**Background**

Fire brigades and forest services lose small fires because crews can't reach them in time on foot or by road. A maker of farm and cargo drones wants to sell them, through its dealers, a battery quadcopter that carries a rack of twelve dry-powder extinguishing balls and drops them on the fire. The crew brings it in a pickup or van and works from a hard track or yard.

**Goals**

- Carry twelve bought balls, 150 mm across and 1.5 kg each, and release them one at a time or several together. No ball may fall if power is lost.
- Weigh 71 kg ready to fly with the rack empty.
- With the rack taken off, lift 85 kg of other load from the same mounting points, at a take-off mass of 149 kg at most.
- Hover for 0.18 hours (11 minutes) at 149 kg.
- Fold to within 1.4 m long, 1.1 m wide and 1.1 m high, by one person without tools.
- Land on hard, level ground at 0.8 m/s with all balls aboard. The ball rack must not touch the ground.
- Let one person change batteries and load balls in the field without tools.
- Give the pilot a day and thermal picture, warning of obstacles, height above ground, and an accurate position and heading.

**Constraints**

- 100 aircraft a year.
- Use outdoors, in rain, dust and spilt extinguishing powder.
- The maker is a drone builder with a light machine and sheet-metal shop. It can't run moulding tools for parts over 300 mm long, and two fitters assemble each aircraft with hand tools.

**Design reasoning**

The heaviest case is 149 kg, so each rotor holds up 149 × 9.81 / 4 = 365 N. Twelve balls weigh only 18 kg. The cargo load therefore sizes rotors, motors and arms, and the balls size only the rack.

**Rotors that fly long but fold short**

Hover power falls as the rotor grows, but a larger rotor needs a longer arm. With hinges 370 mm from the middle and a motor pod that reaches 102 mm past its axis, an arm over about 970 mm breaks the 1.4 m limit when folded. I take 870 mm. That puts the rotors 1,700 mm apart fore and aft, so 1.6 m propellers leave 100 mm between discs, less 10 mm for the pods' cant. A 1.3 m propeller would need about 1.6/1.3 = 1.23 times the power, and 0.18 h would become 0.15 h.

The front arms fold back and the rear arms forward. On one level they would have to lie side by side, which adds a 178 mm pod to each flank and takes the width to about 1.3 m. So I set the rear arms 190 mm above the front ones, about the height of a pod with its propeller. Two 30 × 65 × 2 mm box beams in 6061 join the levels, sloping 15° down to the nose. At each end, two 8 mm plates of 7075 form the forks for the hinges, with milled blocks between them.

At full thrust a rotor gives 654 N, so a hinge sees 654 × 0.87 = 569 N m. The plates' middles are 70 mm apart, which makes 8.1 kN of push and pull. A latch would collect wear and play there. I use a 112 mm ring on an M60 × 3 thread, screwed by hand over both plates' lobes. Six turns free it, and a sight hole stays visible until it is home. One hollow 15 mm stainless pin runs through each hinge.

The arm is a 50 × 46 mm carbon tube. At the socket's mouth it carries 654 × 0.778 = 509 N m over 3,480 mm³, or 146 MPa. The tube maker's strength for this lay-up, also under repeated load, has still to be set against that. Power leads run inside it and pass beside the hinge pin.

**Direct drive and its thin margin**

A propeller needs 27 N m at 1,500 rpm for full-load hover and 47 N m at 2,000 rpm for peak thrust. A small motor with a reducer would be lighter, but adds gears to keep clean and lubricated in dust. I choose a bought frameless outrunner kit of 29 N m lasting and 52 N m peak. At 37.5 rpm per volt, 2,000 rpm takes 53 V of the 66.6 V supply, before the windings' own drop. Whether a nearly empty pack still covers both has to be worked out. I turn the base, shaft and bell myself. Two sealed 6004 bearings carry the rotor; the lower one takes the lift, and the upper one floats on a wave washer.

Each blade folds on a 20 mm sleeve clamped between a 13 mm hub and a 6 mm strap, both 7075. The blades are bought in balanced pairs.

Four rotors take 4 × 27 × 157 = 17 kW at the shafts, so about 20 kW from the batteries. Two 30 Ah packs hold 66.6 × 60 = 4.0 kWh. Nine tenths of that lasts 0.18 h.

**Twelve balls on four servos**

One layer of twelve balls would need twelve latches, actuators and leads. Four upright magazines of three need four. They are 160 mm bore, rolled from 2 mm 5052 sheet after the slots are cut, and stand in two bent sheet frames.

A single gate at each mouth would have to slip between touching balls under the weight of the stack. Instead, each ball rests on its own acetal cam. Three cams sit 60° apart on one shaft, and each is shut in three of the shaft's six places. The ball bears on a round rim, so it pushes at the shaft and doesn't turn it. With friction of 0.3, three balls ask 3 × 0.3 × 15.7 N × 0.076 m = 1.1 N m, plus 0.3 N m for the ball plunger that holds each place without power. The servo peaks at 3.2 N m.

Loading is the harder case. A ball let go half inside the top falls 405 mm to the lowest cam. At an estimated 9 N per mm of give, that is a blow of some 350 N. If the cams hand it down one level at a time, it never falls more than 178 mm and strikes with about 235 N. The cams are shaped for this smaller blow, but their peak stress is to be tested.

**Standing on feet, not on the magazines**

Each skid is one bent 30 × 2 mm tube in 6061, from rear leg through heel and toe to front leg. A welded frame would be stiffer, but has joints where the bending is greatest. The flat heels and toes lie 40 mm below the magazines' mouths. I estimate the undercarriage at 3.9 kN per mm. With the arms following on their own springiness, about 70 kg lands stiffly, so 0.8 m/s gives 0.8 × √(3.9 MN/m × 70 kg) = 13 kN. That is about 176 MPa at a leg socket, against a yield of 240 MPa.

**Covers, wiring and sensing**

The canopies are over 400 mm wide, beyond our moulding tools, and laid-up glass takes too many hours from two fitters. I vacuum-form canopies and lower shells from ASA, 2.3 mm thick. The motor shrouds are under 300 mm long and number 400 a year, so those are moulded in glass-filled nylon. Ducts, carriers and the control box are printed in PA12.

Each pack slides between ribbed ducts onto a keyed socket and is held by two captive thumb screws. Copper bars at each end feed the arms. The flight controller has two separate 12 V supplies, so a short in the lamps or radars doesn't take it down. A third converter gives the servos 20 A; four stalled servos draw 14 A. The camera and lamps sit in the nose. Two radars on the front legs, a scanning radar and an altimeter look out below. Two satellite antennas 328 mm apart on the rear canopy give position and heading.

**Building and servicing it**

Beams, cross members and corner blocks come first, then ducts, plates and bus bars, then the undercarriage. Motors, arms and rack are built on the bench. The rack hangs on one M10 rod and two M6 bolts, with one sealed plug, so it comes off for cargo work. Covers, packs and blades go on last.

To load, the crew lifts out one pack at a time and works the gates from the other. That pack feeds the motors too, and a slip on the remote control could start them beside the loader's hands. So the crew first takes out the red key between the lamps: without it the flight controller can't send the speed controllers any orders, while the gates still work. Wet powder across the open socket's contacts could do the key's work, so a plain M12 screw cap, which comes with each aircraft, closes it meanwhile. Lost in flight, the key would stop all four motors. Its ring therefore screws home against a vibration lock, and either of the two loops inside it is enough; its hold is to be tested under vibration. The key goes back last, from between the front rotors, whose discs are only about 380 mm apart. The remote control is therefore switched off first, and stays off until everyone has stepped clear. It is off, too, while the key is being taken out.

**Check against the brief**

- Twelve balls, released singly or together: met, with four separately driven gates of three cams, each gate asking 1.4 N m of its servo's 3.2 N m.
- Held without power: to be tested under vibration; the round rims and the plungers hold the gates at rest.
- 71 kg with an empty rack: missed. I estimate 81 kg: 21 kg of batteries, 29.6 kg of arms and 30.4 kg for the rest. 10 kg must come out, at least 6 kg of it outside the rack; thinner walls alone won't give that, so which solid and bought parts can be lightened has to be worked out too.
- 85 kg of cargo at 149 kg: missed. Without the rack the aircraft weighs about 70 kg, which leaves 79 kg. The 6 kg above would only just close the gap, so the lightened aircraft must be weighed.
- Hover of 0.18 h: to be tested; the sum only just reaches it.
- Folded size: met, at about 1.2 m long, 0.95 m wide and 0.96 m high, against 1.4, 1.1 and 1.1 m. The height is at the rear rotor heads, which fold forward.
- Folding by one person without tools: to be tested; the rings turn by hand, but each arm weighs 7.4 kg.
- Landing at 0.8 m/s: to be tested. If all 99 kg landed stiffly, the stress would be about 208 MPa. The skids stand 3° off the hover attitude (6.5° nose up against 3.5°), so the toes touch first, which neither sum covers; the front legs' stress in such a landing must be worked out before release.
- Rack clear of hard, level ground: met, with 40 mm standing and about 13 / 3.9 = 3 mm less in the landing. Stones or ruts can still reach it.
- Batteries without tools: met; two thumb screws hold each pack, and one person lifts 10.5 kg.
- Balls without tools: missed. They go in by hand, but loading is slow, and a ball dropped past an open upper cam can damage the lowest. A cracked cam could drop a ball in flight, so the lower and middle cams must be strengthened for that fall, still clear the next gate's cams, and be drop-tested. A stiffer cam gives less and takes a harder blow, which its 10 mm shaft bears too, so cams and shafts have to be worked out together.
- Picture, obstacles, height, position and heading: equipment fitted; to be tested.
- Rain, dust and powder: to be tested. Speed controllers are potted, bearings sealed and covers drained, but the motors are open to the air. The coating of their windings and magnets has to be settled with the kit's maker, and the bare power and release boards need one that isn't in the model yet.
- Moulding limit: met; only the shrouds are moulded here, and they are 229 mm long against 300 mm. 100 a year with two fitters and hand tools: to be tested on a first build, with the bearings, bushes and pins that are pressed in.

Other weak spots remain. The motors have only 7% in hand at full-load hover, and the rear pair has less if all the cargo hangs on the middle rod, 42 mm behind the rotors' middle. Cargo must therefore hang from the two front bolts as well, and the motors' heat on a hot day has to be worked out before release. I estimate the arms' first bending at 12 to 15 Hz, just under the slowest hover speed of about 17 Hz, so the rotors run through it at every start. A light descent could hold them there and break an arm. Lifting the bending past the 33 Hz of peak thrust would take about five times the stiffness or more, so softer arms must bring it well below the slowest hover, which drops to 16 Hz once the 6 kg are out; their strength, the steering and a shake test must bear this out. The arm clips hold only 0.5 to 1 g, so two 25 mm straps with cam buckles, good for 1.2 kN, come with each aircraft for the road. One goes round both rear arms, over the front pack; the other goes round both front arms, between the magazines and the rear pack. An arm thrown outward then pulls the opposite one onto its clip and the beam behind it. Hard braking reaches about 0.8 g. At 1 g an arm, with its weight some 0.70 m from the hinge, pulls a strap 0.46 m out with 7.4 × 9.81 × 0.70 / 0.46 = 110 N, and the opposite clip, 0.271 m out, bears about 375 N for both arms. Straps and clips are still to be tested on a rough road.

The model that follows still has the 10 kg, the weak cams and the stiff arms, and doesn't yet show the screw cap and the straps. It can't be released until the 10 kg are out of it and the new cams and arms are in it.

design.py (build123d, millimetres) builds the pieces and their assembly, and ends with product, the parts list, where each made piece names the folder of its shop programs. Its other words: bodies: what moves as one, the first standing still; joins: how the copies of a body hold; joints: a tree, each at 0 in the pose drawn; stops: copies that meet at the end of a range; followers: pushed along until they touch; cables: drawn only; order: each copy with the way it comes from, and how far; show: about six seconds of the product at work; stands: false if it is held, hung or bolted down; yearly: how many are made in a year; spec: the ratings, loads, sizes and flows of such a product; drives: what moves each axis; tools: tool points with their payload; balances: it walks, flies, swims or balances. Part 1 of 4:

FILE: design.py
import functools
import math

from build123d import *


def sin(degrees):
    return math.sin(math.radians(degrees))


def cos(degrees):
    return math.cos(math.radians(degrees))


def tan(degrees):
    return math.tan(math.radians(degrees))


SIDES = (-1, 1)  # right, left
CLEAR = {3: 3.4, 4: 4.5, 5: 5.5, 6: 6.6, 8: 9, 10: 11}  # clearance holes
PRESS, LEAD_IN = 0.02, 0.4  # dowel holes in aluminium are this much under size, and get retaining compound; chamfer on what goes in
PITCH = {3: 0.5, 4: 0.7, 5: 0.8, 6: 1, 8: 1.25, 10: 1.5}
TAPPED = {5: 14, 6: 18}  # depth of blind tapped holes
CAP_HEAD = {3: (5.5, 3, 2.5), 4: (7, 4, 3), 5: (8.5, 5, 4), 6: (10, 6, 5), 8: (13, 8, 6)}  # ISO 4762: across, high, key
BUTTON_HEAD = {3: (5.7, 1.65, 2), 4: (7.6, 2.2, 2.5), 5: (9.5, 2.75, 3), 6: (10.5, 3.3, 4), 8: (14, 4.4, 5), 10: (17.5, 5.5, 6)}  # ISO 7380
PAN_HEAD = {2.9: (5.5, 2.4, 2.3), 4.2: (8, 3.5, 3.3)}  # tapping screws: across, high, pilot hole
LOCK_NUT = {4: (7, 3.2, 5), 6: (10, 5.2, 7), 10: (16, 8.4, 11.4)}  # ISO 10511: across flats, hexagon, height
RIVET_NUT = {5: (7, 10, 1, 12, 5.5), 6: (9, 13, 1.5, 14, 6.5)}  # flat head: hole, head across and high, length under it, thread

# ---- Frame: two sloping beams, and at each end two decks with a corner block on either side between them
FRAME_Z = 885
STAGGER = 95  # the front arms lie this far below it and the rear arms above, so that they fold past each other
BEAM_SLOPE, BEAM_Y, BEAM_END = 15, 198, 326
BEAM_W, BEAM_H, BEAM_WALL = 30, 65, 2
TONGUE_TIP, TONGUE_PLAY, TONGUE_HOLE, TONGUE_SCREWS = 262, 0.4, 8.4, (282, 318)  # along the beam; epoxy fills the play
TONGUE_WINDOW, BLOCK_T = (298, 17, 56, 14), BEAM_W - 2 * BEAM_WALL - TONGUE_PLAY  # along, off the middle, length, width
DECK_IN, DECK_OUT, DECK_T, DECK_GAP = 343, 435, 8, 62
DECK_LOW, DECK_TOP = DECK_GAP / 2, DECK_GAP / 2 + DECK_T
DECK_MID = (DECK_IN + DECK_OUT) / 2
CORNER_BOLTS, BLOCK_OUT, DOWEL, CABLE_BUSH = (356, 414), 428, (8, 20), (30, 34, 26, 42, 2)  # bush: bore, outside, length, flange across and thick
BLOCK_MID = sum(CORNER_BOLTS) / 2
UPPER_WINDOWS = [(0, 56, 54), (-100, 50, 86), (100, 50, 86)]  # y, length, width
LOWER_WINDOWS = [(0, 44, 56), *[(side * y, length, width) for side in SIDES for y, length, width in ((91, 48, 40), (146, 56, 50))]]
CROSS_T, CROSS_H, CROSS_SCREWS, CROSS_NOTCH = 20, 50, 18, (22, 25)
CROSS_WINDOWS = [(side * y, width) for side in SIDES for y, width in ((28, 34), (71, 38), (132, 44))]  # y, width
CROSS_WINDOW_H, ACCESS = 30, 11
CROSS_L = 2 * BEAM_Y - BEAM_W

# ---- Folding arms
HINGE_X, HINGE_Y, ARM_ANGLE, ARM_L, FOLD = 370, 266, 56.5, 870, 118.5
EAR_W, EAR_END, STOP_AT, STOP_D = 52, 54, 27, 12  # stop pin
BUSH = (15, 17, 9, 23)  # lined hinge bush: bore, outside, length, flange
PIN_PLAY, PIN_BORE, PIN_HEAD, PIN_SET_Z, PIN_END = 0.02, 8, (22, 2.5), 24, 43  # one hollow pin through both ears and both lugs
CIRCLIP, CIRCLIP_GROOVE = (1, 2.2, 3.6, 3.3), (14.3, 1.1)  # DIN 471 15 x 1: thickness, back, lugs, gap
SOCKET_D, SOCKET_BACK, SOCKET_NECK, SOCKET_END = 70, -18, 52, 92
SOCKET_WAY, SOCKET_SLOT, BOND_GAP = 36, 18, 0.15  # the cables' way through the hinge
SOCKET_FLAT = DECK_LOW - 1.05
STOP_OFF = SOCKET_FLAT + STOP_D / 2
CROSS_PIN_AT, CROSS_PIN_D = 40, 6
LOCK_THREAD, LOCK_PITCH, LOCK_TURNS, LOCK_RELIEF = 60, 3, 6, (55.6, 5)  # M60 x 3
RING_D, RING_BORE, RING_LAP, RING_BAND, RING_L, RING_TAIL, RING_FLUTES = 112, 95, 12, 22, 37, 72, 12
RING_CATCH = 18.5  # a nylon-tipped screw in one flute brakes the ring on its thread
RING_FUNNEL, WITNESS_D = (104, 8), 3  # the ring's mouth gathers the ears from 9 degrees off; it hides a hole in each ear only when home
TUBE_D, TUBE_WALL, TUBE_START, TUBE_PAST = 50, 2, 26, 20
LEAD_HOLE_AT, LEAD_HOLE = -124, (56, 26)  # under the speed controller
ARM_PLUG, ARM_PLUG_NOSE, ARM_PLUG_FOOT = (46, 21), (36, 12, 12), -10  # the arm's leads end in one keyed plug
COLLAR_AT, COLLAR_D, COLLAR_L = 271, 56, 38
CLIP_T, CLIP_R, CLIP_WALL, CLIP_THROAT, CLIP_LIP, CLIP_FOOT, CLIP_SCREWS = 24, 29.2, 15, (12, 27), (40, 42), 12, 13
CLIP_X = HINGE_X - COLLAR_AT * cos(180 - ARM_ANGLE - FOLD)
CLIP_Y = HINGE_Y + COLLAR_AT * sin(180 - ARM_ANGLE - FOLD)
CLIP_REACH, CLIP_DROP = CLIP_Y - BEAM_Y - BEAM_W / 2 - RIVET_NUT[5][2], STAGGER - CLIP_X * tan(BEAM_SLOPE)
WHIP_AT, WHIP_STUD, WHIP_L = -244, 6.5, 172

# ---- Motor pods: x outward from the rotor's axis, z up from the tube's
FRONT_CANT, REAR_CANT = 1.5, 7  # the pods are rolled on their tubes
CANTS = (-FRONT_CANT, FRONT_CANT, REAR_CANT, -REAR_CANT)
POD_PIN = (6, 14)  # a dowel in the inner saddle enters the tube, and sets the pod's roll and reach
MOUNT_LOW, MOUNT_TOP, MOUNT_PAD, MOUNT_W, MOUNT_TAIL = 27, 33, 56, 76, -240
SADDLES, SADDLE_L, SPLIT, CAP_SCREW_Y = (0, -70, -170), 18, 1, 32
CAP_LUG, CAP_DEPTH = (26, 18), (14, 32)
MOTOR_SCREWS = [(x, y) for x in (-24, 24) for y in (-32, 32)]  # M6 on an 80 circle
BASE_PILOT, PILOT_PLAY, MOUNT_DRAINS = (50, 2), (0.1, 0.3), (-16, 16)  # the motor's spigot in the mount
PHASE_LEAD, PHASE_Y, PHASE_CLAMP, PHASE_SCREWS = 6.5, (-8, 0, 8), (14, 66, 3, 1.6), (-75, 28)  # clamp: length, width, feet, wall
ESC_X, ESC_W, ESC_TOP, ESC_SKIRT = (-248, -84), 84, 65, 15
ESC_SCREWS = [(x, y) for x in (-225, -102) for y in (-32, 32)]
SHROUD_POST_Y, SHROUD_WALL, SHROUD_RIM, SCOOP_DEPTH = 48, 3.2, (51, 1.6), 1.2
SHROUD_ROWS = [(-40, 58, 82, -80), (-22, 72, 89, -102), (0, 82, 93, -117), (20, 86.5, 95, -123.5), (40, 89, 96.5, -127)]  # z, half width, nose, tail
SHROUD_SCOOP = [(54, -45), (12, -6, 20), (-38, 13, 20), (-88, 15, 10), (-140, -20), (-140, -45)]
BUMPER = [(-40, 23, 90), (-12, 27, 99), (40, 30, 102), (SHROUD_RIM[0], 29, 98.5)]  # z, half width, nose
SHROUD_GATE = [(-34, 27), (-26, 29), (-25, 42.5), (60, 45)]  # z and half width of the way in for tube, mount and controller
SHROUD_VENTS = (-36, 30, 52)  # air and drain slots
BEARING = (20, 27, 42, 12)  # 6004-2RS: bore, inner ring, outside, width
BEARING_Z = (44, 72)
BEARING_SPACER, SEAT_PLAY, WAVE_WASHER = (26, 20.1), 0.02, (41.6, 35, 0.5, 2)  # washer: outside, bore, thickness, fitted height; 75 N
BASE_FLANGE, BASE_STEP, BASE_BOSS, STATOR_GAP = (92, 8), 68, 60, 0.05  # the stator slides on and is bonded, so that the bearing seats keep their size
KEY, KEY_DEPTHS = (20, 5), (3, 2.3)  # DIN 6885 A 5 x 5 x 20: its depth in the base and in the stator
BASE_TOP = BEARING_Z[1] + BEARING[3]
STATOR_D, STATOR_Z, STATOR_L, STATOR_SLOTS, COILS = 138, 46, 36, 36, (48, 65, 7.6, 4)  # coils: radii, width, overhang
AIR_GAP, MAGNETS, YOKE_BORE, YOKE_Z = 0.7, 42, 146, 43
BELL_D, BELL_Z, BELL_TOP, BELL_SPIGOT, VENTS, VENT_D, VENT_R = 152, 95, 101, 3, 8, 24, 52
SHAFT_FLANGE, SHAFT_FLATS, SHAFT_PILOT, SHAFT_COLLAR = 54, 40, (16, 18.5), (26, 2)
RETAINER, RETAINER_HOLE = (26, 3), 8.2
HUB_SCREWS, HUB_SINK = [(x, y) for x in (-14, 14) for y in (-14, 14)], (11, 6.5)  # heads sunk under the folding blades
PIVOT_R, PIVOT_D, PIVOT_PLAY, PIVOT_SINK = 42, 20, 0.05, 2.5  # the sleeves are sunk into hub and strap
BLADE_BUSH, BLADE_STOP, BLADE_FOLD = 23, (30, 15, 20), 124  # lined bush 20 x 23 x 20; rubber buffer: across, high, M8 stud
HUB_W, HUB_T, STRAP_W, STRAP_T, ROOT_D, ROOT_T, FRICTION = 44, 13, 32, 6, 44, 20, (20.5, 42, 1)
DISC_SPRING = (20.4, 40, 1, 1.9)  # DIN 2093 C: bore, outside, thickness, fitted height (2.3 free); 650 N give 4 N m of friction
HUB_TOP = BELL_TOP + HUB_T
BLADE_Z = HUB_TOP + FRICTION[2] + ROOT_T / 2
STRAP_Z = HUB_TOP + 2 * FRICTION[2] + ROOT_T + DISC_SPRING[3]
SLEEVE_L = STRAP_Z - HUB_TOP + 2 * PIVOT_SINK
BLADE_EDGE = 1.4  # both edges are drawn as a land
# A pair of blades lifts 368 N at 1500 rpm with 27 N m, and 654 N at 2000 rpm with 47 N m.
BLADE_ROWS = [  # from the pivot, leading edge, chord, pitch angle, thickness, height of the leading edge
    (4, 20, 40, 0, 19, 0.2), (35, 20, 41, 1.5, 18, 0.3), (75, 22, 50, 10, 15, 0.5), (125, 27, 71, 18, 12.5, 2.5), (180, 33, 99, 21, 10.8, 4),
    (230, 36, 114, 21.5, 9.6, 5), (285, 37, 109, 20, 8.5, 4), (350, 36, 100, 18, 7.5, 3), (430, 34, 90, 15.5, 6.5, 1), (510, 31, 79, 14, 5.5, -2),
    (590, 26, 68, 12.5, 4.5, -7), (660, 20, 56, 11.5, 3.6, -12), (715, 12, 42, 11, 3, -16), (758, 0, 18, 10.5, 2.2, -20),
]

# ---- Undercarriage: x and z from the middle of the frame, in the skid's own splayed plane
SKID_D, SKID_WALL, SKID_R, SKID_SPLAY, SKID_Y = 30, 2, 60, 3.5, 203
REAR_LEG, FRONT_LEG = (362, 29), (351, 26)  # where the leg points at the lower deck, and its rake
LEG_SUNK, LEG_GRIP, LEG_PLAY, LEG_BOSS, LEG_SEAT, LEG_PLATE, LEG_TAP = 32, 44, 0.3, (40, 38), 18, 14, 19
KNEE_Z, SHIN_RAKE = -408, 3.2
RUNNER, RAMPS = ((-353, -400), (217, -456)), (50, 65)  # the raised middle, and the slopes from it down to heel and toe
GROUND_CLEARANCE = 40  # heels and toes are lengthened to one plane this far under the magazines' mouths, so that the skids take the landing
REAR_BAR_D, FRONT_BAR_W, BAR_WALL, REAR_BAR_AT, FRONT_BAR_AT = 22, 30, 2, 332, 201  # down the leg from the deck
TEE_L, TEE_WALL, TEE_REACH, TEE_PLAY, BAR_START, TEE_PIN = 58, 4, 50, 0.3, 18, 5
SADDLE_AT, SADDLE_H, SADDLE_T, SADDLE_SCREWS = 38, 48, 18, 14  # leg radars, down from the knee
LEG_RADAR, LEG_RADAR_RISE = (22, 36, 106), 23
RADAR_X, RADAR_D, RADAR_TOP, RADAR_H, RADAR_POST_D = 352, 100, -360, 156, 22
RADAR_SCREWS = [(-30, -20), (-30, 20), (24, -20), (24, 20)]
BRACKET_W, BRACKET_T, ALTIMETER, ALTIMETER_X = 62, 18, (44, 56, 24), 433

# ---- Canopies and lower shells: x outward from the middle of the frame
SHELL_WALL, SHELL_R, CANOPY_R, BLEND_R, COVER_HOLE, UNIT_PLAY = 2.3, 8, 9, 5, 6.5, 0.5
NOSE_ROWS = [(185, 217, 102), (290, 215, 104), (380, 210, 103), (450, 201, 97), (505, 187, 82), (550, 169, 54), (580, 154, 22), (604, 140, -14)]  # along the beams' top: x, half width, crown
NOSE_ARCH = (-80, 2.9, 9, 62)  # level of the widest line, fullness, height and half width of the spine
SPINE_BLEND = 4.5
NOSE_ENDS = ((223, 20), (588, 7))  # foot and lean of each flat end
PANEL_NUT_H = 9
GASKET_T, GASKET_GAP, COVER_WASHER = 1.2, 1, (11, 5)  # rubber under all that is fastened through a cover, free and squeezed
TRIM_R = 8.5  # inside corners of the trimmed rims
NOSE_RIM = [(180, 1), (310, 1), (433, 36, TRIM_R), (448, -17), (556, -27, TRIM_R), (574, -48), (620, -48)]
NOSE_NOTCH = [(-112, -50), (-94, -18, TRIM_R), (94, -18, TRIM_R), (112, -50)]
NOSE_POSTS, NOSE_POST_L, WELL = (420, 104), 50, (9, 28)  # screw wells: radius of the floor, flare
TAIL_ROWS = [(285, 231, 98), (340, 230, 99), (395, 223, 97), (445, 208, 91), (490, 184, 80), (530, 152, 63), (565, 115, 42)]  # above the rear deck
TAIL_ARCH = (-22, 2.4, 2, 70)
TAIL_ENDS = ((299, 9), (550, 18))
TAIL_SLOTS, TAIL_SLOT = (80, 72), (42, 9)
ANTENNA_AT, ANTENNA_POST_L, ANTENNA_D, ANTENNA_L, ANTENNA_BOSS = (388, 164), 95, 36, 65, (22, 10)
ANTENNA_MOUNT, JACK, JACK_NUT = (20, 20, 10), (12, 13), (17, 3)  # coaxial jack on a stud mount: across, high, stud; its M12 x 1 nose; its nut
CHIN_POST_L, BELLY_POST_L, SHELL_POSTS = 105, 50, (420, 80)
CHIN_FLOOR, BELLY_FLOOR = -DECK_TOP - CHIN_POST_L - SHELL_WALL, -DECK_TOP - BELLY_POST_L - SHELL_WALL
CHIN_FACETS = [  # a point on each facet of the left half, its bearing and how far it faces down
    ((400, 0, -146), 180, 17), ((400, 183, -41), 88, 4), ((400, 160, -92), 88, 42), ((522, 160, -34), 68, 4), ((552, 133, -60), 38, 4), ((563, 0, -60), 0, 4),
    ((558, 0, -102), 0, 55), ((514, 142, -104), 56, 42),
]
BELLY_FACETS = [((345, 0, -90), 180, 10), ((400, 178, -41), 90, 4), ((400, 176, -56), 90, 45), ((500, 176, 38), 52, 3), ((550, 0, 38), 0, 3), ((545, 0, -50), 0, 45),
                ((497, 173, -50), 52, 45)]
LAMP_FACET, LAMP_AT, LAMP_D, CAMERA_FACET, CAMERA_AT, CAMERA_D = 5, (81, 12), 28, 6, (0, 46), 40  # across, and down the facet
KEY_HEAD = (20, 20)  # across, high; the motor key sits midway between the lamps
NOSE_VENTS, NOSE_VENT_D, BELLY_PORT = [(y, 30) for y in (-36, 0, 36)], 5, (-40, 27, 22)  # between the lamps; the port in the rear shell's front wall: across, up, diameter

# ---- Electrics
PACK_L, PACK_W, PACK_H, PACK_R, PACK_GAP, PACK_BAY = 222, 326, 78, 26, 26, (32, 72)  # two packs, each this far behind a cross member
DUCT_L, DUCT_Y, DUCT_Z, DUCT_WALL, DUCT_SLOPE = 168, 164, (-41, 32), 1.6, (14, 16)  # harness cover and pack guide on each beam
DUCT_RIB, DUCT_SCREWS, DUCT_PLAY = (14, 2.5), (55, -19), 0.5
PACK_SOCKET, PACK_SOCKET_X, PACK_NOSE, PACK_NOSE_X = (41, 56, 28), -33.5, (22, 48, 16), -41  # blind-mating connector, from its cross member's middle
SEAT_W, SEAT_T, SEAT_SCREWS, SOCKET_SCREWS = 68, 8, 27, 16
FLIGHT_CONVERTER, FLIGHT_CONVERTER_Y, FLIGHT_CONVERTER_SCREWS = (36, 26, 14), 160, 24
BUS_W, BUS_L, BUS_T, BUS_X, BUS_Z = 15, 220, 6, (378, 410), (12, 26)  # plus low, minus high
BUS_ARM_Y, BUS_TIE_Y, BUS_PACK_Y, BUS_SCREWS, CARRIER_SCREWS = 100, (61, 80), 13, 42, (394, 60)
GUARD, GUARD_WINDOW, GUARD_NOTCH = (2, 330, DECK_GAP - 0.5), 14, (146, 8)  # the wall that keeps fingers and spray off the bars
TERMINAL_WASHER = (14, 6.4, 1.5)  # conical washer, DIN 6796
LUG, BARRELS = (14, 3, 32), {"arm": 11, "main": 12.5, "return": 6, "fuse": 13}  # M6 lugs: palm, thickness, reach; barrels for 25, 35 and 2.5 mm2
DAMPERS = [(DECK_MID + x, y) for x in (-34, 34) for y in (-42, 42)]
DAMPER_H, TRAY, TRAY_T, STATION_Y, STATION = 15, (84, 172), 3, 44, (52, 52)
TRAY_TOP = DECK_TOP + DAMPER_H + TRAY_T
STATION_HOLES = [(x * STATION[0] / 2, y * STATION[1] / 2) for x in SIDES for y in SIDES]
BOARD, BOARD_T, BOARD_POST = (62, 62), 1.6, 6
OUTLET, OUTLET_PITCH, SERVO_PLUGS = 24.5, 14, (13.5, 4.5, -4.5, -13.5)  # sockets on the boards

# ---- Ball rack: from the middle of the magazines' mouths, z along them
RACK_X, RACK_Z, RACK_PITCH = -112, -604, 6.5  # the magazines hang plumb when the aircraft stands on its skids
BALL_D, MAGAZINE_BORE, MAGAZINE_WALL, MAGAZINE_H, MAGAZINE_X = 150, 160, 2, 495, 150
MAGAZINE_Y = MAGAZINE_BORE / 2 + MAGAZINE_WALL
SLOTS, SLOT_W, SLOT_R, SLOT_Z, BRIDGE_Z, PORT_D, PORT_Z, MAGAZINE_SCREWS = 8, 31, 12, (102, 458), (326, 356), 18, 42, (66, 341)
GATE_SIDE_PORT_Z, GATE_SIDE_SLOTS = 66, [(SLOT_Z[0], 138), (198, 260), (292, 332), (376, SLOT_Z[1])]  # between the cams and the shelves
SEAM = 180 / SLOTS  # the weld lies midway between two slots
CAGE_T, CAGE_X, CAGE_R, CAGE_WINDOW_R = 2.5, 249, 4, 4
CAGE_Y = 2 * MAGAZINE_Y + CAGE_T
STRIPS, CAGE_UPRIGHT = ((52, 100), (383, 431)), 14
CAGE_SIDE = [(42, 52), (CAGE_X, 52), (CAGE_X, 100), (238, 100), (176, 178), (176, 338), (238, 383), (CAGE_X, 383), (CAGE_X, 431), (238, 431), (48, 290), (12, 290)]
CAGE_WINDOWS = [[(68, 76), (126, 76), (126, 152), (60, 152)], [(176, 76), (226, 76), (176, 142)], [(58, 196), (126, 196), (126, 303), (58, 254)]]
SHELF_X, SHELF_T, SHELF_Z, SHELF_SCREWS, TIE_TAP = MAGAZINE_X - MAGAZINE_Y, 8, (150, 272), (-52, -36, 36, 52), 8
SHELF_WINDOWS = [(0, -128, 100, 36), (0, 128, 100, 36), (0, -66, 56, 68), (0, 66, 56, 68)]
GATE_OFFSET, FINGER_R, FINGER_T, FINGER_TOPS = 98, 76, 6, (20, 175, 353)
GATE_RISE = (8, 8, 0, 0)  # the front gates stand higher, so that their cams pass over the rear ones
# A gate has six places, one step apart. Counted from the one drawn, at -3, -2 and -1 the lower, middle and upper cam shut in turn; at 0, 1 and 2 they
# open in the same order. Each ball is laid on the upper cam at -1, and each step back hands it down by one cam, so that it never falls further.
# The packs come out one at a time for loading, so the other works the servos.
GATE_STEP, FINGER_CLEAR, FINGER_HUB, GATE_SLOT = 60, 78, (20, 10), (50, 1.5)  # an open cam stays this far from the magazine's axis
DETENT_WHEEL, DETENT_R, DETENT_HOLE, DETENT_TOP = (31.2, 4), 13.2, 3, 262.5  # holds each place with 0.3 N m, unpowered
PLUNGER, PLUNGER_BALL, PLUNGER_STROKE, PLUNGER_GAP = (8, 16), 4.5, 1.5, 0.5  # ball plunger M8 x 16
GATE_D, GATE_PLAY, GATE_BUSH, GATE_PIN, HORN = 10, 0.05, (10, 12, 10, 18), 3, (6, 11, 2)
GATE_X, GATE_SPACER, SERVO_SPACER = MAGAZINE_X - GATE_OFFSET, (14, 10.3), (6, 3.2)
GATE_FOOT, GATE_HEAD = FINGER_TOPS[0] - FINGER_T, FINGER_TOPS[2] + FINGER_HUB[1]
GATE_PINS = (FINGER_TOPS[0] + FINGER_HUB[1] / 2, FINGER_TOPS[1] - FINGER_T - FINGER_HUB[1] / 2, FINGER_TOPS[2] + FINGER_HUB[1] / 2,
             DETENT_TOP - DETENT_WHEEL[1] - FINGER_HUB[1] / 2)
PLUNGER_IN = PLUNGER_STROKE - PLUNGER_GAP - (PLUNGER_BALL - math.sqrt(PLUNGER_BALL ** 2 - DETENT_HOLE ** 2)) / 2  # pressed in so far in a hole
DRIVE_RISE, HORN_SLOT = 7, (HORN[0] + 0.2, HORN[2] + 1)  # the top cam's hub takes the servo's horn
FINGER_ROOT, HUB_RISE = 8, (DRIVE_RISE, 0, DRIVE_RISE)  # a fillet at each cam's hub, and a long hub on the lower one, take the blow of a ball that is handed down
BALL_ASIDE = (MAGAZINE_BORE - BALL_D) / 2 - 0.1  # its cam tips a ball against the far wall
BALL_RISE = math.sqrt((BALL_D / 2) ** 2 - (GATE_OFFSET - FINGER_R + BALL_ASIDE) ** 2)
FALLING_Z = (-84, -190, -85, -190)
SERVO, SERVO_EARS, SERVO_AXIS, SERVO_DOWN, SERVO_HORN = (40.4, 20, 36.7), (54.5, 2.5, 49.5, 10), 10.1, 26.7, 16.6  # standard 40 x 20 servo
SERVO_PLATE_T, SERVO_PLATE_Y = 3, 108
SERVO_Z = GATE_HEAD + GATE_RISE[0] + DRIVE_RISE - HORN[2] - 0.5 + SERVO_HORN
SERVO_HOLES = [(SERVO_AXIS - SERVO[0] / 2 + x * SERVO_EARS[2] / 2, y * SERVO_EARS[3] / 2) for x in SIDES for y in SIDES]
POST_D, POST_WALL, ROD_L = 25, 7, 525
HANGER_W, HANGER_T, HANGER_Y, HANGER_STRIP, HANGER_BOX = 36, 12, 100, (395, 419), (440, 480)
BOX_X, BOX_SEAM, BOX_FRONT, BOX_Y, BOX_Z, BOX_TAPER, BOX_WALL = CAGE_X + HANGER_W, 330, 398, 135, (350, 462, 530), 14, 2
BOX_SCREWS = [(side * y, z) for side in SIDES for y, z in ((110, 364), (22, 364), (110, 505), (22, 514))]  # the radar's post stands before the middle
BOX_FLANGE, BOX_CORD, BOX_GROOVE, LID_WASHER = (9, 3.6), (3.2, 3), (0.2, 2), (9, 4.2)  # foam cord: inset, section; its groove: play, depth
GROMMET_HOLES = [(y * 2.6, z * 2.6) for y, z in ((-1, -1), (1, -1), (1, 1), (-1, 1))]  # one for each servo lead
BOX_UNITS, BOX_GLAND_Y, BOX_GLAND_Z = ((-42, 408), (42, 408)), (-45, 50), 510  # release board, converter
RACK_SOCKET, RACK_PLUG = (16, 15, 20, 4), (12, 8.5, 14, 55)  # M12 A: thread, tail, flange across and high; the plug's thread, its reach, ring, length
CROSS_X = (0, CAGE_X + HANGER_W / 2)
CROSS_Z = [(-RACK_Z - RACK_X * tan(BEAM_SLOPE)) * cos(BEAM_SLOPE) / cos(BEAM_SLOPE - RACK_PITCH) - x * tan(BEAM_SLOPE - RACK_PITCH) for x in CROSS_X]  # on the beams' centre line

# ---- Where the groups lie
BODY = Pos(0, 0, FRAME_Z)
BEAMS = BODY * Rot(0, BEAM_SLOPE, 0)
FRONT, REAR = BODY * Pos(0, 0, -STAGGER), BODY * Pos(0, 0, STAGGER) * Rot(0, 0, 180)
ENDS = (FRONT, REAR)
NOSE, TAIL = BEAMS * Pos(0, 0, BEAM_H / 2), REAR * Pos(0, 0, DECK_TOP)
RACK = BODY * Pos(RACK_X, 0, RACK_Z) * Rot(0, RACK_PITCH, 0)
CORNERS = [(end, side) for end in ENDS for side in SIDES]  # front right, front left, rear left, rear right
ARMS = [end * Pos(HINGE_X, side * HINGE_Y) * Rot(0, 0, side * ARM_ANGLE) for end, side in CORNERS]
PODS = [arm * Pos(ARM_L, 0, 0) * Rot(cant, 0, 0) for arm, cant in zip(ARMS, CANTS)]
ROTOR_ANGLES, HANDS = (88, 95, 89, 89), (1, -1, 1, -1)  # 1: anticlockwise from above
ROTORS = [pod * Rot(0, 0, angle) for pod, angle in zip(PODS, ROTOR_ANGLES)]
PIVOTS = [rotor * Rot(0, 0, turn) * Pos(PIVOT_R, 0, 0) for rotor in ROTORS for turn in (0, 180)]
SKIDS = [BODY * Pos(0, side * SKID_Y, 0) * Rot(side * SKID_SPLAY, 0, 0) for side in SIDES]
MAGAZINES = [RACK * Rot(0, 0, turn) * Pos(MAGAZINE_X, side * MAGAZINE_Y) for turn in (0, 180) for side in SIDES]
GATES = [magazine * Pos(-GATE_OFFSET, 0, rise) for magazine, rise in zip(MAGAZINES, GATE_RISE)]
SERVO_SEATS = [Rot(0, 0, turn) * Pos(GATE_X, side * MAGAZINE_Y) * Rot(0, 0, side * 90) * Rot(180, 0, 0) for turn in (0, 180) for side in SIDES]
CROSS_MEMBERS = [RACK * Pos(x, 0, z) for x, z in zip(CROSS_X, CROSS_Z)]
DOCK = Rot(0, BEAM_SLOPE - RACK_PITCH, 0)  # square to the beams, from a cross member
DOCKS = [member * DOCK for member in CROSS_MEMBERS[::-1]]
PACKS = [dock * Pos(-PACK_GAP - PACK_L / 2, 0, 0) for dock in DOCKS]
PACK_X = [(BEAMS.inverse() * pack).position.X for pack in PACKS]
CLIPS = [BODY * Rot(0, flip, 0) * Pos(-CLIP_X, side * CLIP_Y, STAGGER) * Rot(0, 0, 90 - 90 * side) for flip in (180, 0) for side in SIDES]
STATIONS = [end * Pos(DECK_MID, side * STATION_Y, TRAY_TOP) for end, side in CORNERS]
UP = (Align.CENTER, Align.CENTER, Align.MIN)
X, Y, Z = Vector(1, 0, 0), Vector(0, 1, 0), Vector(0, 0, 1)


def facing(at, way):
    """A place at a point, with its z along a direction."""
    return Plane(at, z_dir=way).location


def point(place, x=0, y=0, z=0):
    return (place * Pos(x, y, z)).position


def heading(place, way):
    return point(place, *way) - place.position


def hole(at, way, d, depth):
    """Cuts a round hole from a point along a direction."""
    with Locations(facing(at, way)):
        Cylinder(d / 2, depth, align=UP, mode=Mode.SUBTRACT)


def boss(at, way, d, height):
    with Locations(facing(at, way)):
        Cylinder(d / 2, height, align=UP)


def outline(corners, plane=Plane.XY):
    """A face through corners (u, v) or (u, v, radius)."""
    with BuildSketch() as sketch:
        Polygon(*[c[:2] for c in corners], align=None)
        for u, v, r in (c for c in corners if len(c) > 2):
            fillet(sketch.vertices().sort_by_distance((u, v, 0))[0], r)
    face = sketch.face()
    return plane * (face if face.normal_at().Z > 0 else -face)


def with_radius(corners, r):
    return [(*c, r) for c in corners]


# ======== Frame
def on_beam(along, up, sink=STAGGER):
    """x and z of a place on the beam's side, from the front arms' level."""
    return along * cos(BEAM_SLOPE) + up * sin(BEAM_SLOPE), sink - along * sin(BEAM_SLOPE) + up * cos(BEAM_SLOPE)


def make_beam(side):
    reach, mitre, inner, outer = BEAM_END / cos(BEAM_SLOPE), BEAM_H / 2 * tan(BEAM_SLOPE), -side * BEAM_W / 2, side * BEAM_W / 2
    with BuildPart() as beam:
        extrude(outline([(-reach + mitre, -BEAM_H / 2), (reach + mitre, -BEAM_H / 2), (reach - mitre, BEAM_H / 2), (-reach - mitre, BEAM_H / 2)], Plane.XZ),
                BEAM_W / 2, both=True)
        Box(3 * reach, BEAM_W - 2 * BEAM_WALL, BEAM_H - 2 * BEAM_WALL, mode=Mode.SUBTRACT)
        for x in TONGUE_SCREWS:
            for end in SIDES:
                hole((end * x, inner, 0), side * Y, TONGUE_HOLE, BEAM_W)
        for member in CROSS_MEMBERS:
            for z in SIDES:
                at = point(BEAMS.inverse() * member, z=z * CROSS_SCREWS)
                hole(at + Y * inner, side * Y, CLEAR[6], BEAM_WALL)
                hole(at + Y * outer, -side * Y, ACCESS, BEAM_WALL)  # the screw and its key go in here
        for clip in CLIPS[::2]:
            for z in SIDES:
                at = point(BEAMS.inverse() * clip, z=z * CLIP_SCREWS - CLIP_DROP)
                hole((at.X, outer, at.Z), -side * Y, RIVET_NUT[5][0], BEAM_WALL)
        for x in PACK_X:
            hole((x, 0, BEAM_H / 2), -Z, RIVET_NUT[6][0], BEAM_WALL)
            for end in SIDES:
                hole((x + end * DUCT_SCREWS[0], inner, DUCT_SCREWS[1]), side * Y, RIVET_NUT[5][0], BEAM_WALL)
    return beam.part


def make_corner_block():
    """Stands between the decks; its tongue fills the end of the beam"""
    half, root = (BEAM_H - 2 * BEAM_WALL - TONGUE_PLAY) / 2, BEAM_END / cos(BEAM_SLOPE) + 3
    shape = [(DECK_IN - 3, -DECK_LOW), (BLOCK_OUT, -DECK_LOW, 3), (BLOCK_OUT, DECK_LOW, 3), (DECK_IN - 2, DECK_LOW, 7), on_beam(root - half * tan(BEAM_SLOPE), half),
             (*on_beam(TONGUE_TIP, half), 5), (*on_beam(TONGUE_TIP, -half), 5), (*on_beam(root + half * tan(BEAM_SLOPE), -half), 7)]
    with BuildPart() as block:
        extrude(outline(shape, Plane.XZ), BLOCK_T / 2, both=True)
        with BuildSketch(Plane.XZ):
            with Locations(*[on_beam(TONGUE_WINDOW[0], up * TONGUE_WINDOW[1]) for up in SIDES]):
                SlotOverall(*TONGUE_WINDOW[2:], rotation=-BEAM_SLOPE)
        extrude(amount=BLOCK_T, both=True, mode=Mode.SUBTRACT)
        hole((BLOCK_MID, -BLOCK_T / 2, 0), Y, CABLE_BUSH[1], BLOCK_T)  # the arm's cables pass here
        for along in TONGUE_SCREWS:
            x, z = on_beam(along, 0)
            hole((x, -BLOCK_T / 2, z), Y, 8, BLOCK_T)
        hole((BLOCK_MID, 0, -DECK_LOW), Z, DOWEL[0] - PRESS, DECK_GAP)  # dowels take the arms' push and pull from the decks
        for x in CORNER_BOLTS:
            hole((x, 0, -DECK_LOW), Z, CLEAR[8], DECK_GAP)
    return block.part


def on_arm(along, ahead, side=1):
    """x and y of a place beside the arm's axis, on a deck."""
    return HINGE_X + along * cos(ARM_ANGLE) + ahead * sin(ARM_ANGLE), side * (HINGE_Y + along * sin(ARM_ANGLE) - ahead * cos(ARM_ANGLE))


def deck_blank(windows):
    """The outline that both decks share: a band with a hinge ear at each end."""
    ear, lobe = EAR_W / 2, EAR_END - RING_LAP - 3
    back = (DECK_IN - HINGE_X + ear * sin(ARM_ANGLE)) / cos(ARM_ANGLE)
    half = [(*on_arm(back, -ear), 12), (*on_arm(EAR_END, -ear), 3), (*on_arm(EAR_END, ear), 3), (*on_arm(lobe, ear), 4),
            (*on_arm(lobe - 2, (DECK_OUT - on_arm(lobe - 2, 0)[0]) / sin(ARM_ANGLE)), 10)]
    with BuildPart() as deck:
        extrude(outline(half + [(x, -y, r) for x, y, r in reversed(half)]), DECK_T)
        with BuildSketch():
            for y, length, width in windows:
                with Locations((DECK_MID, y)):
                    RectangleRounded(length, width, 8)
        extrude(amount=DECK_T, mode=Mode.SUBTRACT)
        for side in SIDES:
            hole((*on_arm(0, 0, side), 0), Z, BUSH[1], DECK_T)
            hole((*on_arm(STOP_AT, STOP_OFF, side), 0), Z, STOP_D - PRESS, DECK_T)
            hole((*on_arm(EAR_END - RING_LAP + WITNESS_D / 2, 0, side), 0), Z, WITNESS_D, DECK_T)
            hole((BLOCK_MID, side * BEAM_Y, 0), Z, DOWEL[0], DECK_T)
            for x in CORNER_BOLTS:
                hole((x, side * BEAM_Y, 0), Z, CLEAR[8], DECK_T)
    return deck.part


def make_upper_deck():
    with BuildPart() as deck:
        add(deck_blank(UPPER_WINDOWS))
        for x, y in DAMPERS:
            hole((x, y, 0), Z, 4, DECK_T)
        for side in SIDES:
            hole((NOSE_POSTS[0], side * NOSE_POSTS[1], 0), Z, 5, DECK_T)
            hole((ANTENNA_AT[0], side * ANTENNA_AT[1], 0), Z, 6, DECK_T)
            hole((DECK_MID + side * FLIGHT_CONVERTER_SCREWS, -FLIGHT_CONVERTER_Y, 0), Z, 4, DECK_T)
    return deck.part


def make_lower_deck():
    with BuildPart() as deck:
        add(deck_blank(LOWER_WINDOWS))
        hole((RADAR_X, 0, 0), Z, CLEAR[6], DECK_T)
        for side in SIDES:
            hole((SHELL_POSTS[0], side * SHELL_POSTS[1], 0), Z, 5, DECK_T)
            hole((CARRIER_SCREWS[0], side * CARRIER_SCREWS[1], 0), Z, 4, DECK_T)
    return deck.part


def make_cross_member():
    """Ties the beams together, and carries the rack and a pack's socket"""
    with BuildPart() as member:
        with BuildSketch(Plane.YZ):
            Rectangle(CROSS_L, CROSS_H)
            for y, width in CROSS_WINDOWS:
                with Locations((y, 0)):
                    RectangleRounded(width, CROSS_WINDOW_H, 8, mode=Mode.SUBTRACT)
            with Locations(*[(side * CROSS_L / 2, 0) for side in SIDES]):
                RectangleRounded(2 * CROSS_NOTCH[0], CROSS_NOTCH[1], 7, mode=Mode.SUBTRACT)  # the harness runs along the beams
        extrude(amount=CROSS_T / 2, both=True)
        hole((0, 0, -CROSS_H / 2), Z, CLEAR[10], CROSS_H)
        for side in SIDES:
            hole((0, side * HANGER_Y, -CROSS_H / 2), Z, CLEAR[6], CROSS_H)
            hole((0, side * SEAT_SCREWS, -CROSS_H / 2), Z, 5, CROSS_H / 2)
            for z in SIDES:
                hole((0, side * CROSS_L / 2, z * CROSS_SCREWS), -side * Y, 6, TAPPED[6])
    return member.part


def make_arm_clip():
    """Takes the folded arm's rubber collar past a narrow throat."""
    out, (lip, flare), foot = CLIP_R + CLIP_WALL, CLIP_LIP, CLIP_FOOT - CLIP_REACH
    low, knee = -CLIP_DROP - 2 * CLIP_SCREWS, -CLIP_DROP + 2 * CLIP_SCREWS
    shape = [(-CLIP_REACH, low), (foot, low, 4), (foot, knee, 5.5), (-out * 0.5, -out + 2, 8), (8, -out, 20), (lip - 8, -flare - 10, 3), (lip, -flare, 3),
             (CLIP_THROAT[0], -CLIP_THROAT[1]),
             CLIP_THROAT, (lip, flare, 3), (lip - 8, flare + 12, 3), (-out * 0.45, out + 12, 30), (-out - 8, 12, 20), (-CLIP_REACH, knee + 14, 10)]
    with BuildPart() as clip:
        extrude(outline(shape, Plane.YZ), CLIP_T / 2, both=True)
        hole((-CLIP_T / 2, 0, 0), X, 2 * CLIP_R, CLIP_T)
        for z in SIDES:
            hole((0, foot, z * CLIP_SCREWS - CLIP_DROP), -Y, CLEAR[5], CLIP_FOOT)
    return clip.part


# ======== Arms
SOCKET_OUTSIDE = [(SOCKET_D / 2, SOCKET_BACK), (SOCKET_D / 2, SOCKET_NECK), (LOCK_RELIEF[0] / 2, SOCKET_NECK), (LOCK_RELIEF[0] / 2, SOCKET_NECK + LOCK_RELIEF[1]),
                  (LOCK_THREAD / 2, SOCKET_NECK + LOCK_RELIEF[1]), (LOCK_THREAD / 2, SOCKET_END - 2), (LOCK_THREAD / 2 - 2, SOCKET_END)]
SOCKET_INSIDE = [((TUBE_D + BOND_GAP) / 2 + 0.8, SOCKET_END), ((TUBE_D + BOND_GAP) / 2, SOCKET_END - 0.8), ((TUBE_D + BOND_GAP) / 2, TUBE_START),
                 (SOCKET_WAY / 2, TUBE_START), (SOCKET_WAY / 2, SOCKET_BACK)]
RING_OUTSIDE = [(RING_D / 2 - 1.5, 0), (RING_D / 2, 1.5), (RING_D / 2, RING_BAND), (RING_TAIL / 2, RING_L)]
RING_INSIDE = [(LOCK_THREAD / 2, RING_L), (LOCK_THREAD / 2, RING_LAP), (RING_BORE / 2, RING_LAP), (RING_BORE / 2, RING_FUNNEL[1]), (RING_FUNNEL[0] / 2, 0)]
PIN_R, CIRCLIP_Z = (BUSH[0] - PIN_PLAY) / 2, -DECK_TOP - 0.3 - CIRCLIP_GROOVE[1]
PIN_OUTSIDE = [(PIN_R - 1, -PIN_END), (PIN_R, 1 - PIN_END), (PIN_R, DECK_TOP), (BUSH[0] / 2 + 0.5, DECK_TOP + 0.5), (PIN_HEAD[0] / 2, DECK_TOP + 0.5),
               (PIN_HEAD[0] / 2, DECK_TOP + PIN_HEAD[1])]


def turned(profile):
    """The half section of a turned piece, from (radius, z)."""
    return outline(profile, Plane.XZ)


def make_arm_socket():
    """Along z from the hinge; two lugs swing between the decks, and the cables pass between them beside the pin."""
    with BuildPart() as socket:
        revolve(turned(SOCKET_OUTSIDE + SOCKET_INSIDE), Axis.Z)
        with Locations((0, 0, SOCKET_BACK)), PolarLocations(SOCKET_FLAT + 5, 4):  # two flats for the bushes, one for the stop pin on either hand
            Box(10, SOCKET_D, SOCKET_NECK - SOCKET_BACK, align=UP, mode=Mode.SUBTRACT)
        with Locations((0, 0, SOCKET_BACK)):
            Box(SOCKET_WAY, 2 * SOCKET_D, SOCKET_SLOT - SOCKET_BACK, align=UP, mode=Mode.SUBTRACT)
        hole((-SOCKET_FLAT, 0, 0), X, BUSH[0], 2 * SOCKET_FLAT)
        hole((-SOCKET_FLAT, 0, CROSS_PIN_AT), X, CROSS_PIN_D - PRESS, 2 * SOCKET_FLAT)
        for side in SIDES:
            hole((side * PIN_SET_Z, 0, SOCKET_BACK), Z, 4, -SOCKET_BACK)  # set screws make the pin turn with the arm
    return socket.part


def make_lock_ring():
    """Screws along the socket, over both ears and hard against their ends."""
    with BuildPart() as ring:
        revolve(turned(RING_OUTSIDE + RING_INSIDE), Axis.Z)
        with PolarLocations(RING_D / 2 + 7.5, RING_FLUTES):
            Cylinder(10, RING_L, align=UP, mode=Mode.SUBTRACT)
        hole((0, 0, RING_CATCH), X, 8, RING_D)
    return ring.part


def make_hinge_pin():
    """Runs through both ears and both lugs, between its head and a circlip"""
    with BuildPart() as pin:
        revolve(turned([(PIN_BORE / 2, -PIN_END), *PIN_OUTSIDE, (PIN_BORE / 2, PIN_OUTSIDE[-1][1])]), Axis.Z)
        with Locations((0, 0, CIRCLIP_Z)):
            add(make_sleeve(BUSH[0], *CIRCLIP_GROOVE), mode=Mode.SUBTRACT)
    return pin.part


def make_arm_tube(cant):
    """The pod's dowel hole and lead hole are drilled at its cant to the root's cross pin, so each corner has a tube of its own."""
    pod = Pos(ARM_L, 0, 0) * Rot(cant, 0, 0)
    with BuildPart() as tube:
        boss((TUBE_START, 0, 0), X, TUBE_D, ARM_L + TUBE_PAST - TUBE_START)
        hole((0, 0, 0), X, TUBE_D - 2 * TUBE_WALL, 2 * ARM_L)
        hole((CROSS_PIN_AT, 0, -TUBE_D), Z, CROSS_PIN_D, 2 * TUBE_D)
        hole((ARM_L + WHIP_AT, 0, 0), -Z, WHIP_STUD, TUBE_D)  # a drain; on one arm it takes the whip
        hole(point(pod, SADDLES[2]), heading(pod, Z), POD_PIN[0] + 0.05, TUBE_D)
        with BuildSketch(Plane(pod * Pos(LEAD_HOLE_AT, 0, 0))):
            SlotOverall(*LEAD_HOLE)
        extrude(amount=TUBE_D, mode=Mode.SUBTRACT)
    return tube.part


def make_sleeve(d, bore, length):
    """A length of tube, or a plain washer."""
    with BuildPart() as sleeve:
        Cylinder(d / 2, length, align=UP)
        Cylinder(bore / 2, length, align=UP, mode=Mode.SUBTRACT)
    return sleeve.part


def make_lead_guard():
    """Lines the arm tube's lead hole, whose carbon edge would chafe and conduct"""
    (length, width), foot = LEAD_HOLE, TUBE_D / 2 - 9
    with BuildPart() as guard:
        with BuildSketch(Plane.XY.offset(foot)):
            SlotOverall(length - 0.5, width - 0.5)
        extrude(amount=MOUNT_TOP - 3 - foot)
        with BuildSketch(Plane.XY.offset(TUBE_D / 2)):
            SlotOverall(length + 3, width + 4)
        extrude(amount=1.6)
        with BuildSketch():
            SlotOverall(length - 4, width - 4)
        extrude(amount=MOUNT_TOP, mode=Mode.SUBTRACT)
    return guard.part


def make_arm_collar():
    return make_sleeve(COLLAR_D, TUBE_D, COLLAR_L)


# ======== Motor pods
def make_motor_mount():
    """A plate for motor and speed controller, with three half saddles for the tube."""
    with BuildPart() as mount:
        with BuildSketch(Plane.XY.offset(MOUNT_LOW)) as plan:
            Circle(MOUNT_PAD)
            with Locations((MOUNT_TAIL / 2, 0)):
                RectangleRounded(-MOUNT_TAIL, MOUNT_W, 6)
            fillet([v for v in plan.vertices() if -MOUNT_PAD < v.X < -MOUNT_PAD / 2], 12)
            with Locations((LEAD_HOLE_AT, 0)):
                SlotOverall(LEAD_HOLE[0] + 4, LEAD_HOLE[1] + 14, mode=Mode.SUBTRACT)
            with Locations(((SADDLES[2] + MOUNT_TAIL) / 2 - 4, 0)):
                RectangleRounded(36, 42, 10, mode=Mode.SUBTRACT)
        extrude(amount=MOUNT_TOP - MOUNT_LOW)
        with Locations(*[(x, 0, SPLIT) for x in SADDLES]):
            Box(SADDLE_L, MOUNT_W, MOUNT_LOW - SPLIT, align=UP)
        hole((MOUNT_PAD, 0, 0), -X, TUBE_D, MOUNT_PAD - MOUNT_TAIL)
        hole((0, 0, MOUNT_TOP), -Z, BASE_PILOT[0] + PILOT_PLAY[0], BASE_PILOT[1] + PILOT_PLAY[1])
        hole((SADDLES[2], 0, 0), Z, POD_PIN[0] - PRESS, MOUNT_TOP)
        for x in MOUNT_DRAINS:
            hole((x, 0, MOUNT_LOW), Z, CLEAR[8], MOUNT_TOP)
        for side in SIDES:
            hole((PHASE_SCREWS[0], side * PHASE_SCREWS[1], MOUNT_TOP), -Z, 3, 10)
            hole((0, side * SHROUD_POST_Y, MOUNT_LOW), Z, 4, MOUNT_TOP)
            for x in SADDLES:
                hole((x, side * CAP_SCREW_Y, SPLIT), Z, 5, TAPPED[5])
        for spots, d in ((MOTOR_SCREWS, 6), (ESC_SCREWS, 4)):
            for x, y in spots:
                hole((x, y, MOUNT_LOW), Z, CLEAR[d], MOUNT_TOP)
    return mount.part


def make_phase_clamp():
    """Holds the three phase leads down on the mount, where the magnet ring runs over them"""
    (length, width, foot, wall), tunnel = PHASE_CLAMP, PHASE_Y[2] - PHASE_Y[0] + PHASE_LEAD + 1
    with BuildPart() as clamp:
        Box(length, width, foot, align=UP)
        Box(length, tunnel + 4 * wall, PHASE_LEAD + wall, align=UP)
        Box(length, tunnel, PHASE_LEAD, align=UP, mode=Mode.SUBTRACT)
        for side in SIDES:
            hole((0, side * PHASE_SCREWS[1], 0), Z, CLEAR[3], foot)
    return clamp.part


def make_clamp_cap():
    half = [(MOUNT_W / 2, -SPLIT), (MOUNT_W / 2, -CAP_LUG[1]), (CAP_LUG[0], -CAP_LUG[1], 4.5), (CAP_DEPTH[0], -CAP_DEPTH[1], 8)]
    with BuildPart() as cap:
        extrude(outline(half + [(-c[0], *c[1:]) for c in reversed(half)], Plane.YZ), SADDLE_L / 2, both=True)
        hole((-SADDLE_L, 0, 0), X, TUBE_D, 2 * SADDLE_L)
        for side in SIDES:
            hole((0, side * CAP_SCREW_Y, -CAP_LUG[1]), Z, CLEAR[5], CAP_LUG[1])
    return cap.part


def egg(z, half, nose, tail, inset=0):
    half, nose, tail = half - inset, nose - inset, tail + inset
    left = [(0.72 * nose, 0.72 * half), (0, half), (0.55 * tail, 0.8 * half), (0.9 * tail, 0.45 * half)]
    return Wire([Edge.make_spline([Vector(x, y, z) for x, y in [(nose, 0), *left, (tail, 0), *[(x, -y) for x, y in reversed(left)]]], periodic=True)])

def bowl(inset, low=0, high=0):
    """The pod's egg-shaped bowl, drawn in by inset; low and high move its floor and its top."""
    return Solid.make_loft([egg(z + low * (k == 0) + high * (k == len(SHROUD_ROWS) - 1), *sizes, inset) for k, (z, *sizes) in enumerate(SHROUD_ROWS)])


def bumper(rows):
    return Solid.make_loft([Wire.make_polygon([(50, -half, z), (nose, -half, z), (nose, half, z), (50, half, z)]) for z, half, nose in rows], ruled=True)


@functools.cache
def shroud_lower():
    """The outside up to the widest line, with the screw wells that come from below."""
    floor = SHROUD_ROWS[0][0]
    with BuildPart() as scoops:
        extrude(outline(SHROUD_SCOOP, Plane.XZ), 100, both=True)
        add(bowl(SCOOP_DEPTH, -0.5, 0.5), mode=Mode.SUBTRACT)
    with BuildPart() as body:
        add(bowl(0))
        add(bumper([(floor + 0.6, *BUMPER[0][1:]), *BUMPER[1:3]]))
        add(scoops.part, mode=Mode.SUBTRACT)
        with Locations(*[(0, side * SHROUD_POST_Y, floor) for side in SIDES]):
            Cone(5.3, 4.3, MOUNT_LOW - 4 - floor, align=UP, mode=Mode.SUBTRACT)
    return body.part


@functools.cache
def shroud_lip():
    with BuildPart() as lip:
        add(Solid.make_loft([egg(*SHROUD_ROWS[-1]), egg(SHROUD_RIM[0], *SHROUD_ROWS[-1][1:], SHROUD_RIM[1])], ruled=True))
        add(bumper(BUMPER[2:]))
    return lip.part


def shroud_gate():
    side_view = [(half, z) for z, half in SHROUD_GATE]
    return extrude(outline(side_view + [(-half, z) for half, z in reversed(side_view)], Plane.YZ.offset(SADDLES[1] + SADDLE_L / 2 + 5)), -100, mode=Mode.PRIVATE)


@functools.cache
def shroud_room():
    floor = SHROUD_ROWS[0][0]
    with BuildPart() as room:
        add(bowl(SHROUD_WALL, 2.6, 17))
        add(bumper([(z + rise, half - SHROUD_WALL, nose - 4.5) for (z, half, nose), rise in zip(BUMPER, (3.4, 0, 16))]))
        with Locations(*[(0, side * SHROUD_POST_Y, floor) for side in SIDES]):
            Cone(7.6, 6.4, MOUNT_LOW - floor, align=UP, mode=Mode.SUBTRACT)
        for side in SIDES:
            boss((0, side * SHROUD_POST_Y, MOUNT_LOW - 4), Z, CLEAR[4], 5)
        with Locations(*[(x, 0, floor) for x in SHROUD_VENTS]):
            Box(8, 40, 4, align=UP)
    return room.part


def make_motor_shroud():
    """A moulded bumper round the mount and the foot of the motor."""
    with BuildPart() as shroud:
        add(shroud_lower())
        add(shroud_lip())
        add(shroud_room(), mode=Mode.SUBTRACT)
        add(shroud_gate(), mode=Mode.SUBTRACT)
    return shroud.part


BASE_FOOT, STATOR_SEAT_R = MOUNT_TOP - BASE_PILOT[1], (BASE_BOSS - STATOR_GAP) / 2
BASE_SPIGOT = [(BASE_PILOT[0] / 2 - LEAD_IN, BASE_FOOT), (BASE_PILOT[0] / 2, BASE_FOOT + LEAD_IN), (BASE_PILOT[0] / 2, MOUNT_TOP)]
BASE_OUTSIDE = [(BASE_FLANGE[0] / 2, MOUNT_TOP), (BASE_FLANGE[0] / 2, MOUNT_TOP + BASE_FLANGE[1]), (BASE_STEP / 2, MOUNT_TOP + BASE_FLANGE[1]), (BASE_STEP / 2, STATOR_Z),
                (STATOR_SEAT_R, STATOR_Z), (STATOR_SEAT_R, BASE_TOP - 1), (BASE_BOSS / 2 - 1, BASE_TOP)]
# The inner rings are tight on the shaft (k5) and clamped with their spacer. The outer rings slide in (H7): the lower one is bonded against its
# shoulder and takes the lift, the upper one floats on a wave washer.
SEAT_R, JOURNAL_R, WAVE_Z = (BEARING[2] + SEAT_PLAY) / 2, BEARING[0] / 2 + 0.005, BEARING_Z[1] - WAVE_WASHER[3]
BASE_UPPER_SEAT = [(BEARING[2] / 2 + 0.6, BASE_TOP), (SEAT_R, BASE_TOP - 0.6), (SEAT_R, WAVE_Z), (BEARING[2] / 2 - 2.5, WAVE_Z)]
BASE_LOWER_SEAT = [(BEARING[2] / 2 - 2.5, BEARING_Z[0] + BEARING[3]), (SEAT_R, BEARING_Z[0] + BEARING[3]), (SEAT_R, BASE_FOOT + 0.6), (BEARING[2] / 2 + 0.6, BASE_FOOT)]
SHAFT_FOOT, SHAFT_TOP, FLANGE_Z = BEARING_Z[0] + 0.5, BELL_Z + SHAFT_PILOT[1], BASE_TOP + SHAFT_COLLAR[1]
SPACER_L = BEARING_Z[1] - BEARING_Z[0] - BEARING[3]
SHAFT_JOURNAL = [(BEARING[0] / 2 - 0.6, SHAFT_FOOT), (JOURNAL_R, SHAFT_FOOT + 0.6), (JOURNAL_R, BASE_TOP), (SHAFT_COLLAR[0] / 2, BASE_TOP),
                 (SHAFT_COLLAR[0] / 2, FLANGE_Z), (SHAFT_FLANGE / 2, FLANGE_Z)]
SHAFT_HEAD = [(SHAFT_FLANGE / 2, BELL_Z), (SHAFT_PILOT[0] / 2 - 0.02, BELL_Z), (SHAFT_PILOT[0] / 2 - 0.02, SHAFT_TOP - 0.6), (SHAFT_PILOT[0] / 2 - 0.6, SHAFT_TOP)]
SHAFT_TAP = 24
KEY_SEAT = Plane((BASE_BOSS / 2 - KEY_DEPTHS[0], 0, STATOR_Z + STATOR_L / 2), x_dir=Z, z_dir=X)
BELL_OUTSIDE = [(YOKE_BORE / 2 - 0.53, BELL_Z - BELL_SPIGOT), (YOKE_BORE / 2 - 0.03, BELL_Z - BELL_SPIGOT + 0.5), (YOKE_BORE / 2 - 0.03, BELL_Z),
                (BELL_D / 2, BELL_Z), (BELL_D / 2, BELL_TOP - 2), (BELL_D / 2 - 2, BELL_TOP)]
BELL_INSIDE = [(SHAFT_PILOT[0] / 2, BELL_TOP), (SHAFT_PILOT[0] / 2, BELL_Z), (YOKE_BORE / 2 - 5, BELL_Z), (YOKE_BORE / 2 - 5, BELL_Z - BELL_SPIGOT)]


def make_motor_base():
    """Carries the stator outside and two bearings inside"""
    with BuildPart() as base:
        revolve(turned(BASE_SPIGOT + BASE_OUTSIDE + BASE_UPPER_SEAT + BASE_LOWER_SEAT), Axis.Z)
        for x, y in MOTOR_SCREWS:
            hole((x, y, MOUNT_TOP), Z, 6, BASE_FLANGE[1])
        with BuildSketch(KEY_SEAT):
            SlotOverall(*KEY)
        extrude(amount=KEY[1], mode=Mode.SUBTRACT)
    return base.part


def make_motor_shaft():
    """Carries bell and hub on its flange"""
    with BuildPart() as shaft:
        revolve(turned([(0, SHAFT_FOOT), *SHAFT_JOURNAL, *SHAFT_HEAD, (0, SHAFT_TOP)]), Axis.Z)
        Box(SHAFT_FLATS, SHAFT_FLATS, SHAFT_TOP, align=UP, mode=Mode.INTERSECT)
        hole((0, 0, SHAFT_FOOT), Z, 8, SHAFT_TAP)
        hole((0, 0, SHAFT_TOP), -Z, 8, SHAFT_TAP)
        for x, y in HUB_SCREWS:
            hole((x, y, FLANGE_Z), Z, 6, BELL_Z - FLANGE_Z)
    return shaft.part


def make_bearing_spacer():
    """Stands between the inner rings, so that neither press nor retainer works through the balls"""
    return make_sleeve(*BEARING_SPACER, SPACER_L)


def make_retainer():
    """Passes the rotor's lift from the shaft to the lower bearing"""
    return make_sleeve(RETAINER[0], RETAINER_HOLE, RETAINER[1])


def make_motor_bell():
    with BuildPart() as bell:
        revolve(turned(BELL_OUTSIDE + BELL_INSIDE), Axis.Z)
        with PolarLocations(VENT_R, VENTS, 180 / VENTS):
            Cylinder(VENT_D / 2, 3 * BELL_TOP, mode=Mode.SUBTRACT)  # cooling air
        for x, y in HUB_SCREWS:
            hole((x, y, BELL_Z), Z, CLEAR[6], BELL_TOP)
        for side in SIDES:
            hole((side * PIVOT_R, 0, BELL_Z), Z, CLEAR[10], BELL_TOP)  # room for the blade bolts' tips
    return bell.part


def make_hub():
    with BuildPart() as hub:
        with BuildSketch():
            SlotCenterToCenter(2 * PIVOT_R - 10, HUB_W)
        extrude(amount=HUB_T)
        hole((0, 0, 0), Z, SHAFT_PILOT[0], HUB_T)
        for x, y in HUB_SCREWS:
            hole((x, y, 0), Z, CLEAR[6], HUB_T)
            hole((x, y, HUB_T), -Z, *HUB_SINK)
        for side in SIDES:
            hole((side * PIVOT_R, 0, 0), Z, 10, HUB_T)
            hole((side * PIVOT_R, 0, HUB_T), -Z, PIVOT_D, PIVOT_SINK)  # the sleeve, not the bolt, takes the blade's pull
    return hub.part


def make_hub_strap():
    """Bolted hard onto both sleeves, it closes the hub to a rigid fork."""
    with BuildPart() as strap:
        with BuildSketch():
            SlotCenterToCenter(2 * PIVOT_R, STRAP_W)
            SlotOverall(44, 14, mode=Mode.SUBTRACT)
        extrude(amount=STRAP_T)
        for side in SIDES:
            hole((side * PIVOT_R, 0, 0), Z, CLEAR[10], STRAP_T)
            hole((side * PIVOT_R, 0, 0), Z, PIVOT_D, PIVOT_SINK)
    return strap.part


SLEEVE_OUTSIDE = [((PIVOT_D - PIVOT_PLAY) / 2 - edge, z) for edge, z in ((LEAD_IN, 0), (0, LEAD_IN), (0, SLEEVE_L - LEAD_IN), (LEAD_IN, SLEEVE_L))]


def make_blade_sleeve():
    """Clamped between hub and strap; the blade's bush turns on it"""
    with BuildPart() as sleeve:
        revolve(turned([(CLEAR[10] / 2, 0), *SLEEVE_OUTSIDE, (CLEAR[10] / 2, SLEEVE_L)]), Axis.Z)
    return sleeve.part


def blade_edges(row):
    """Middle of the leading and the trailing edge at one row."""
    x, lead, chord, pitch, _, height = row
    return Vector(x, lead, height), Vector(x, lead - chord * cos(pitch), height - chord * sin(pitch))
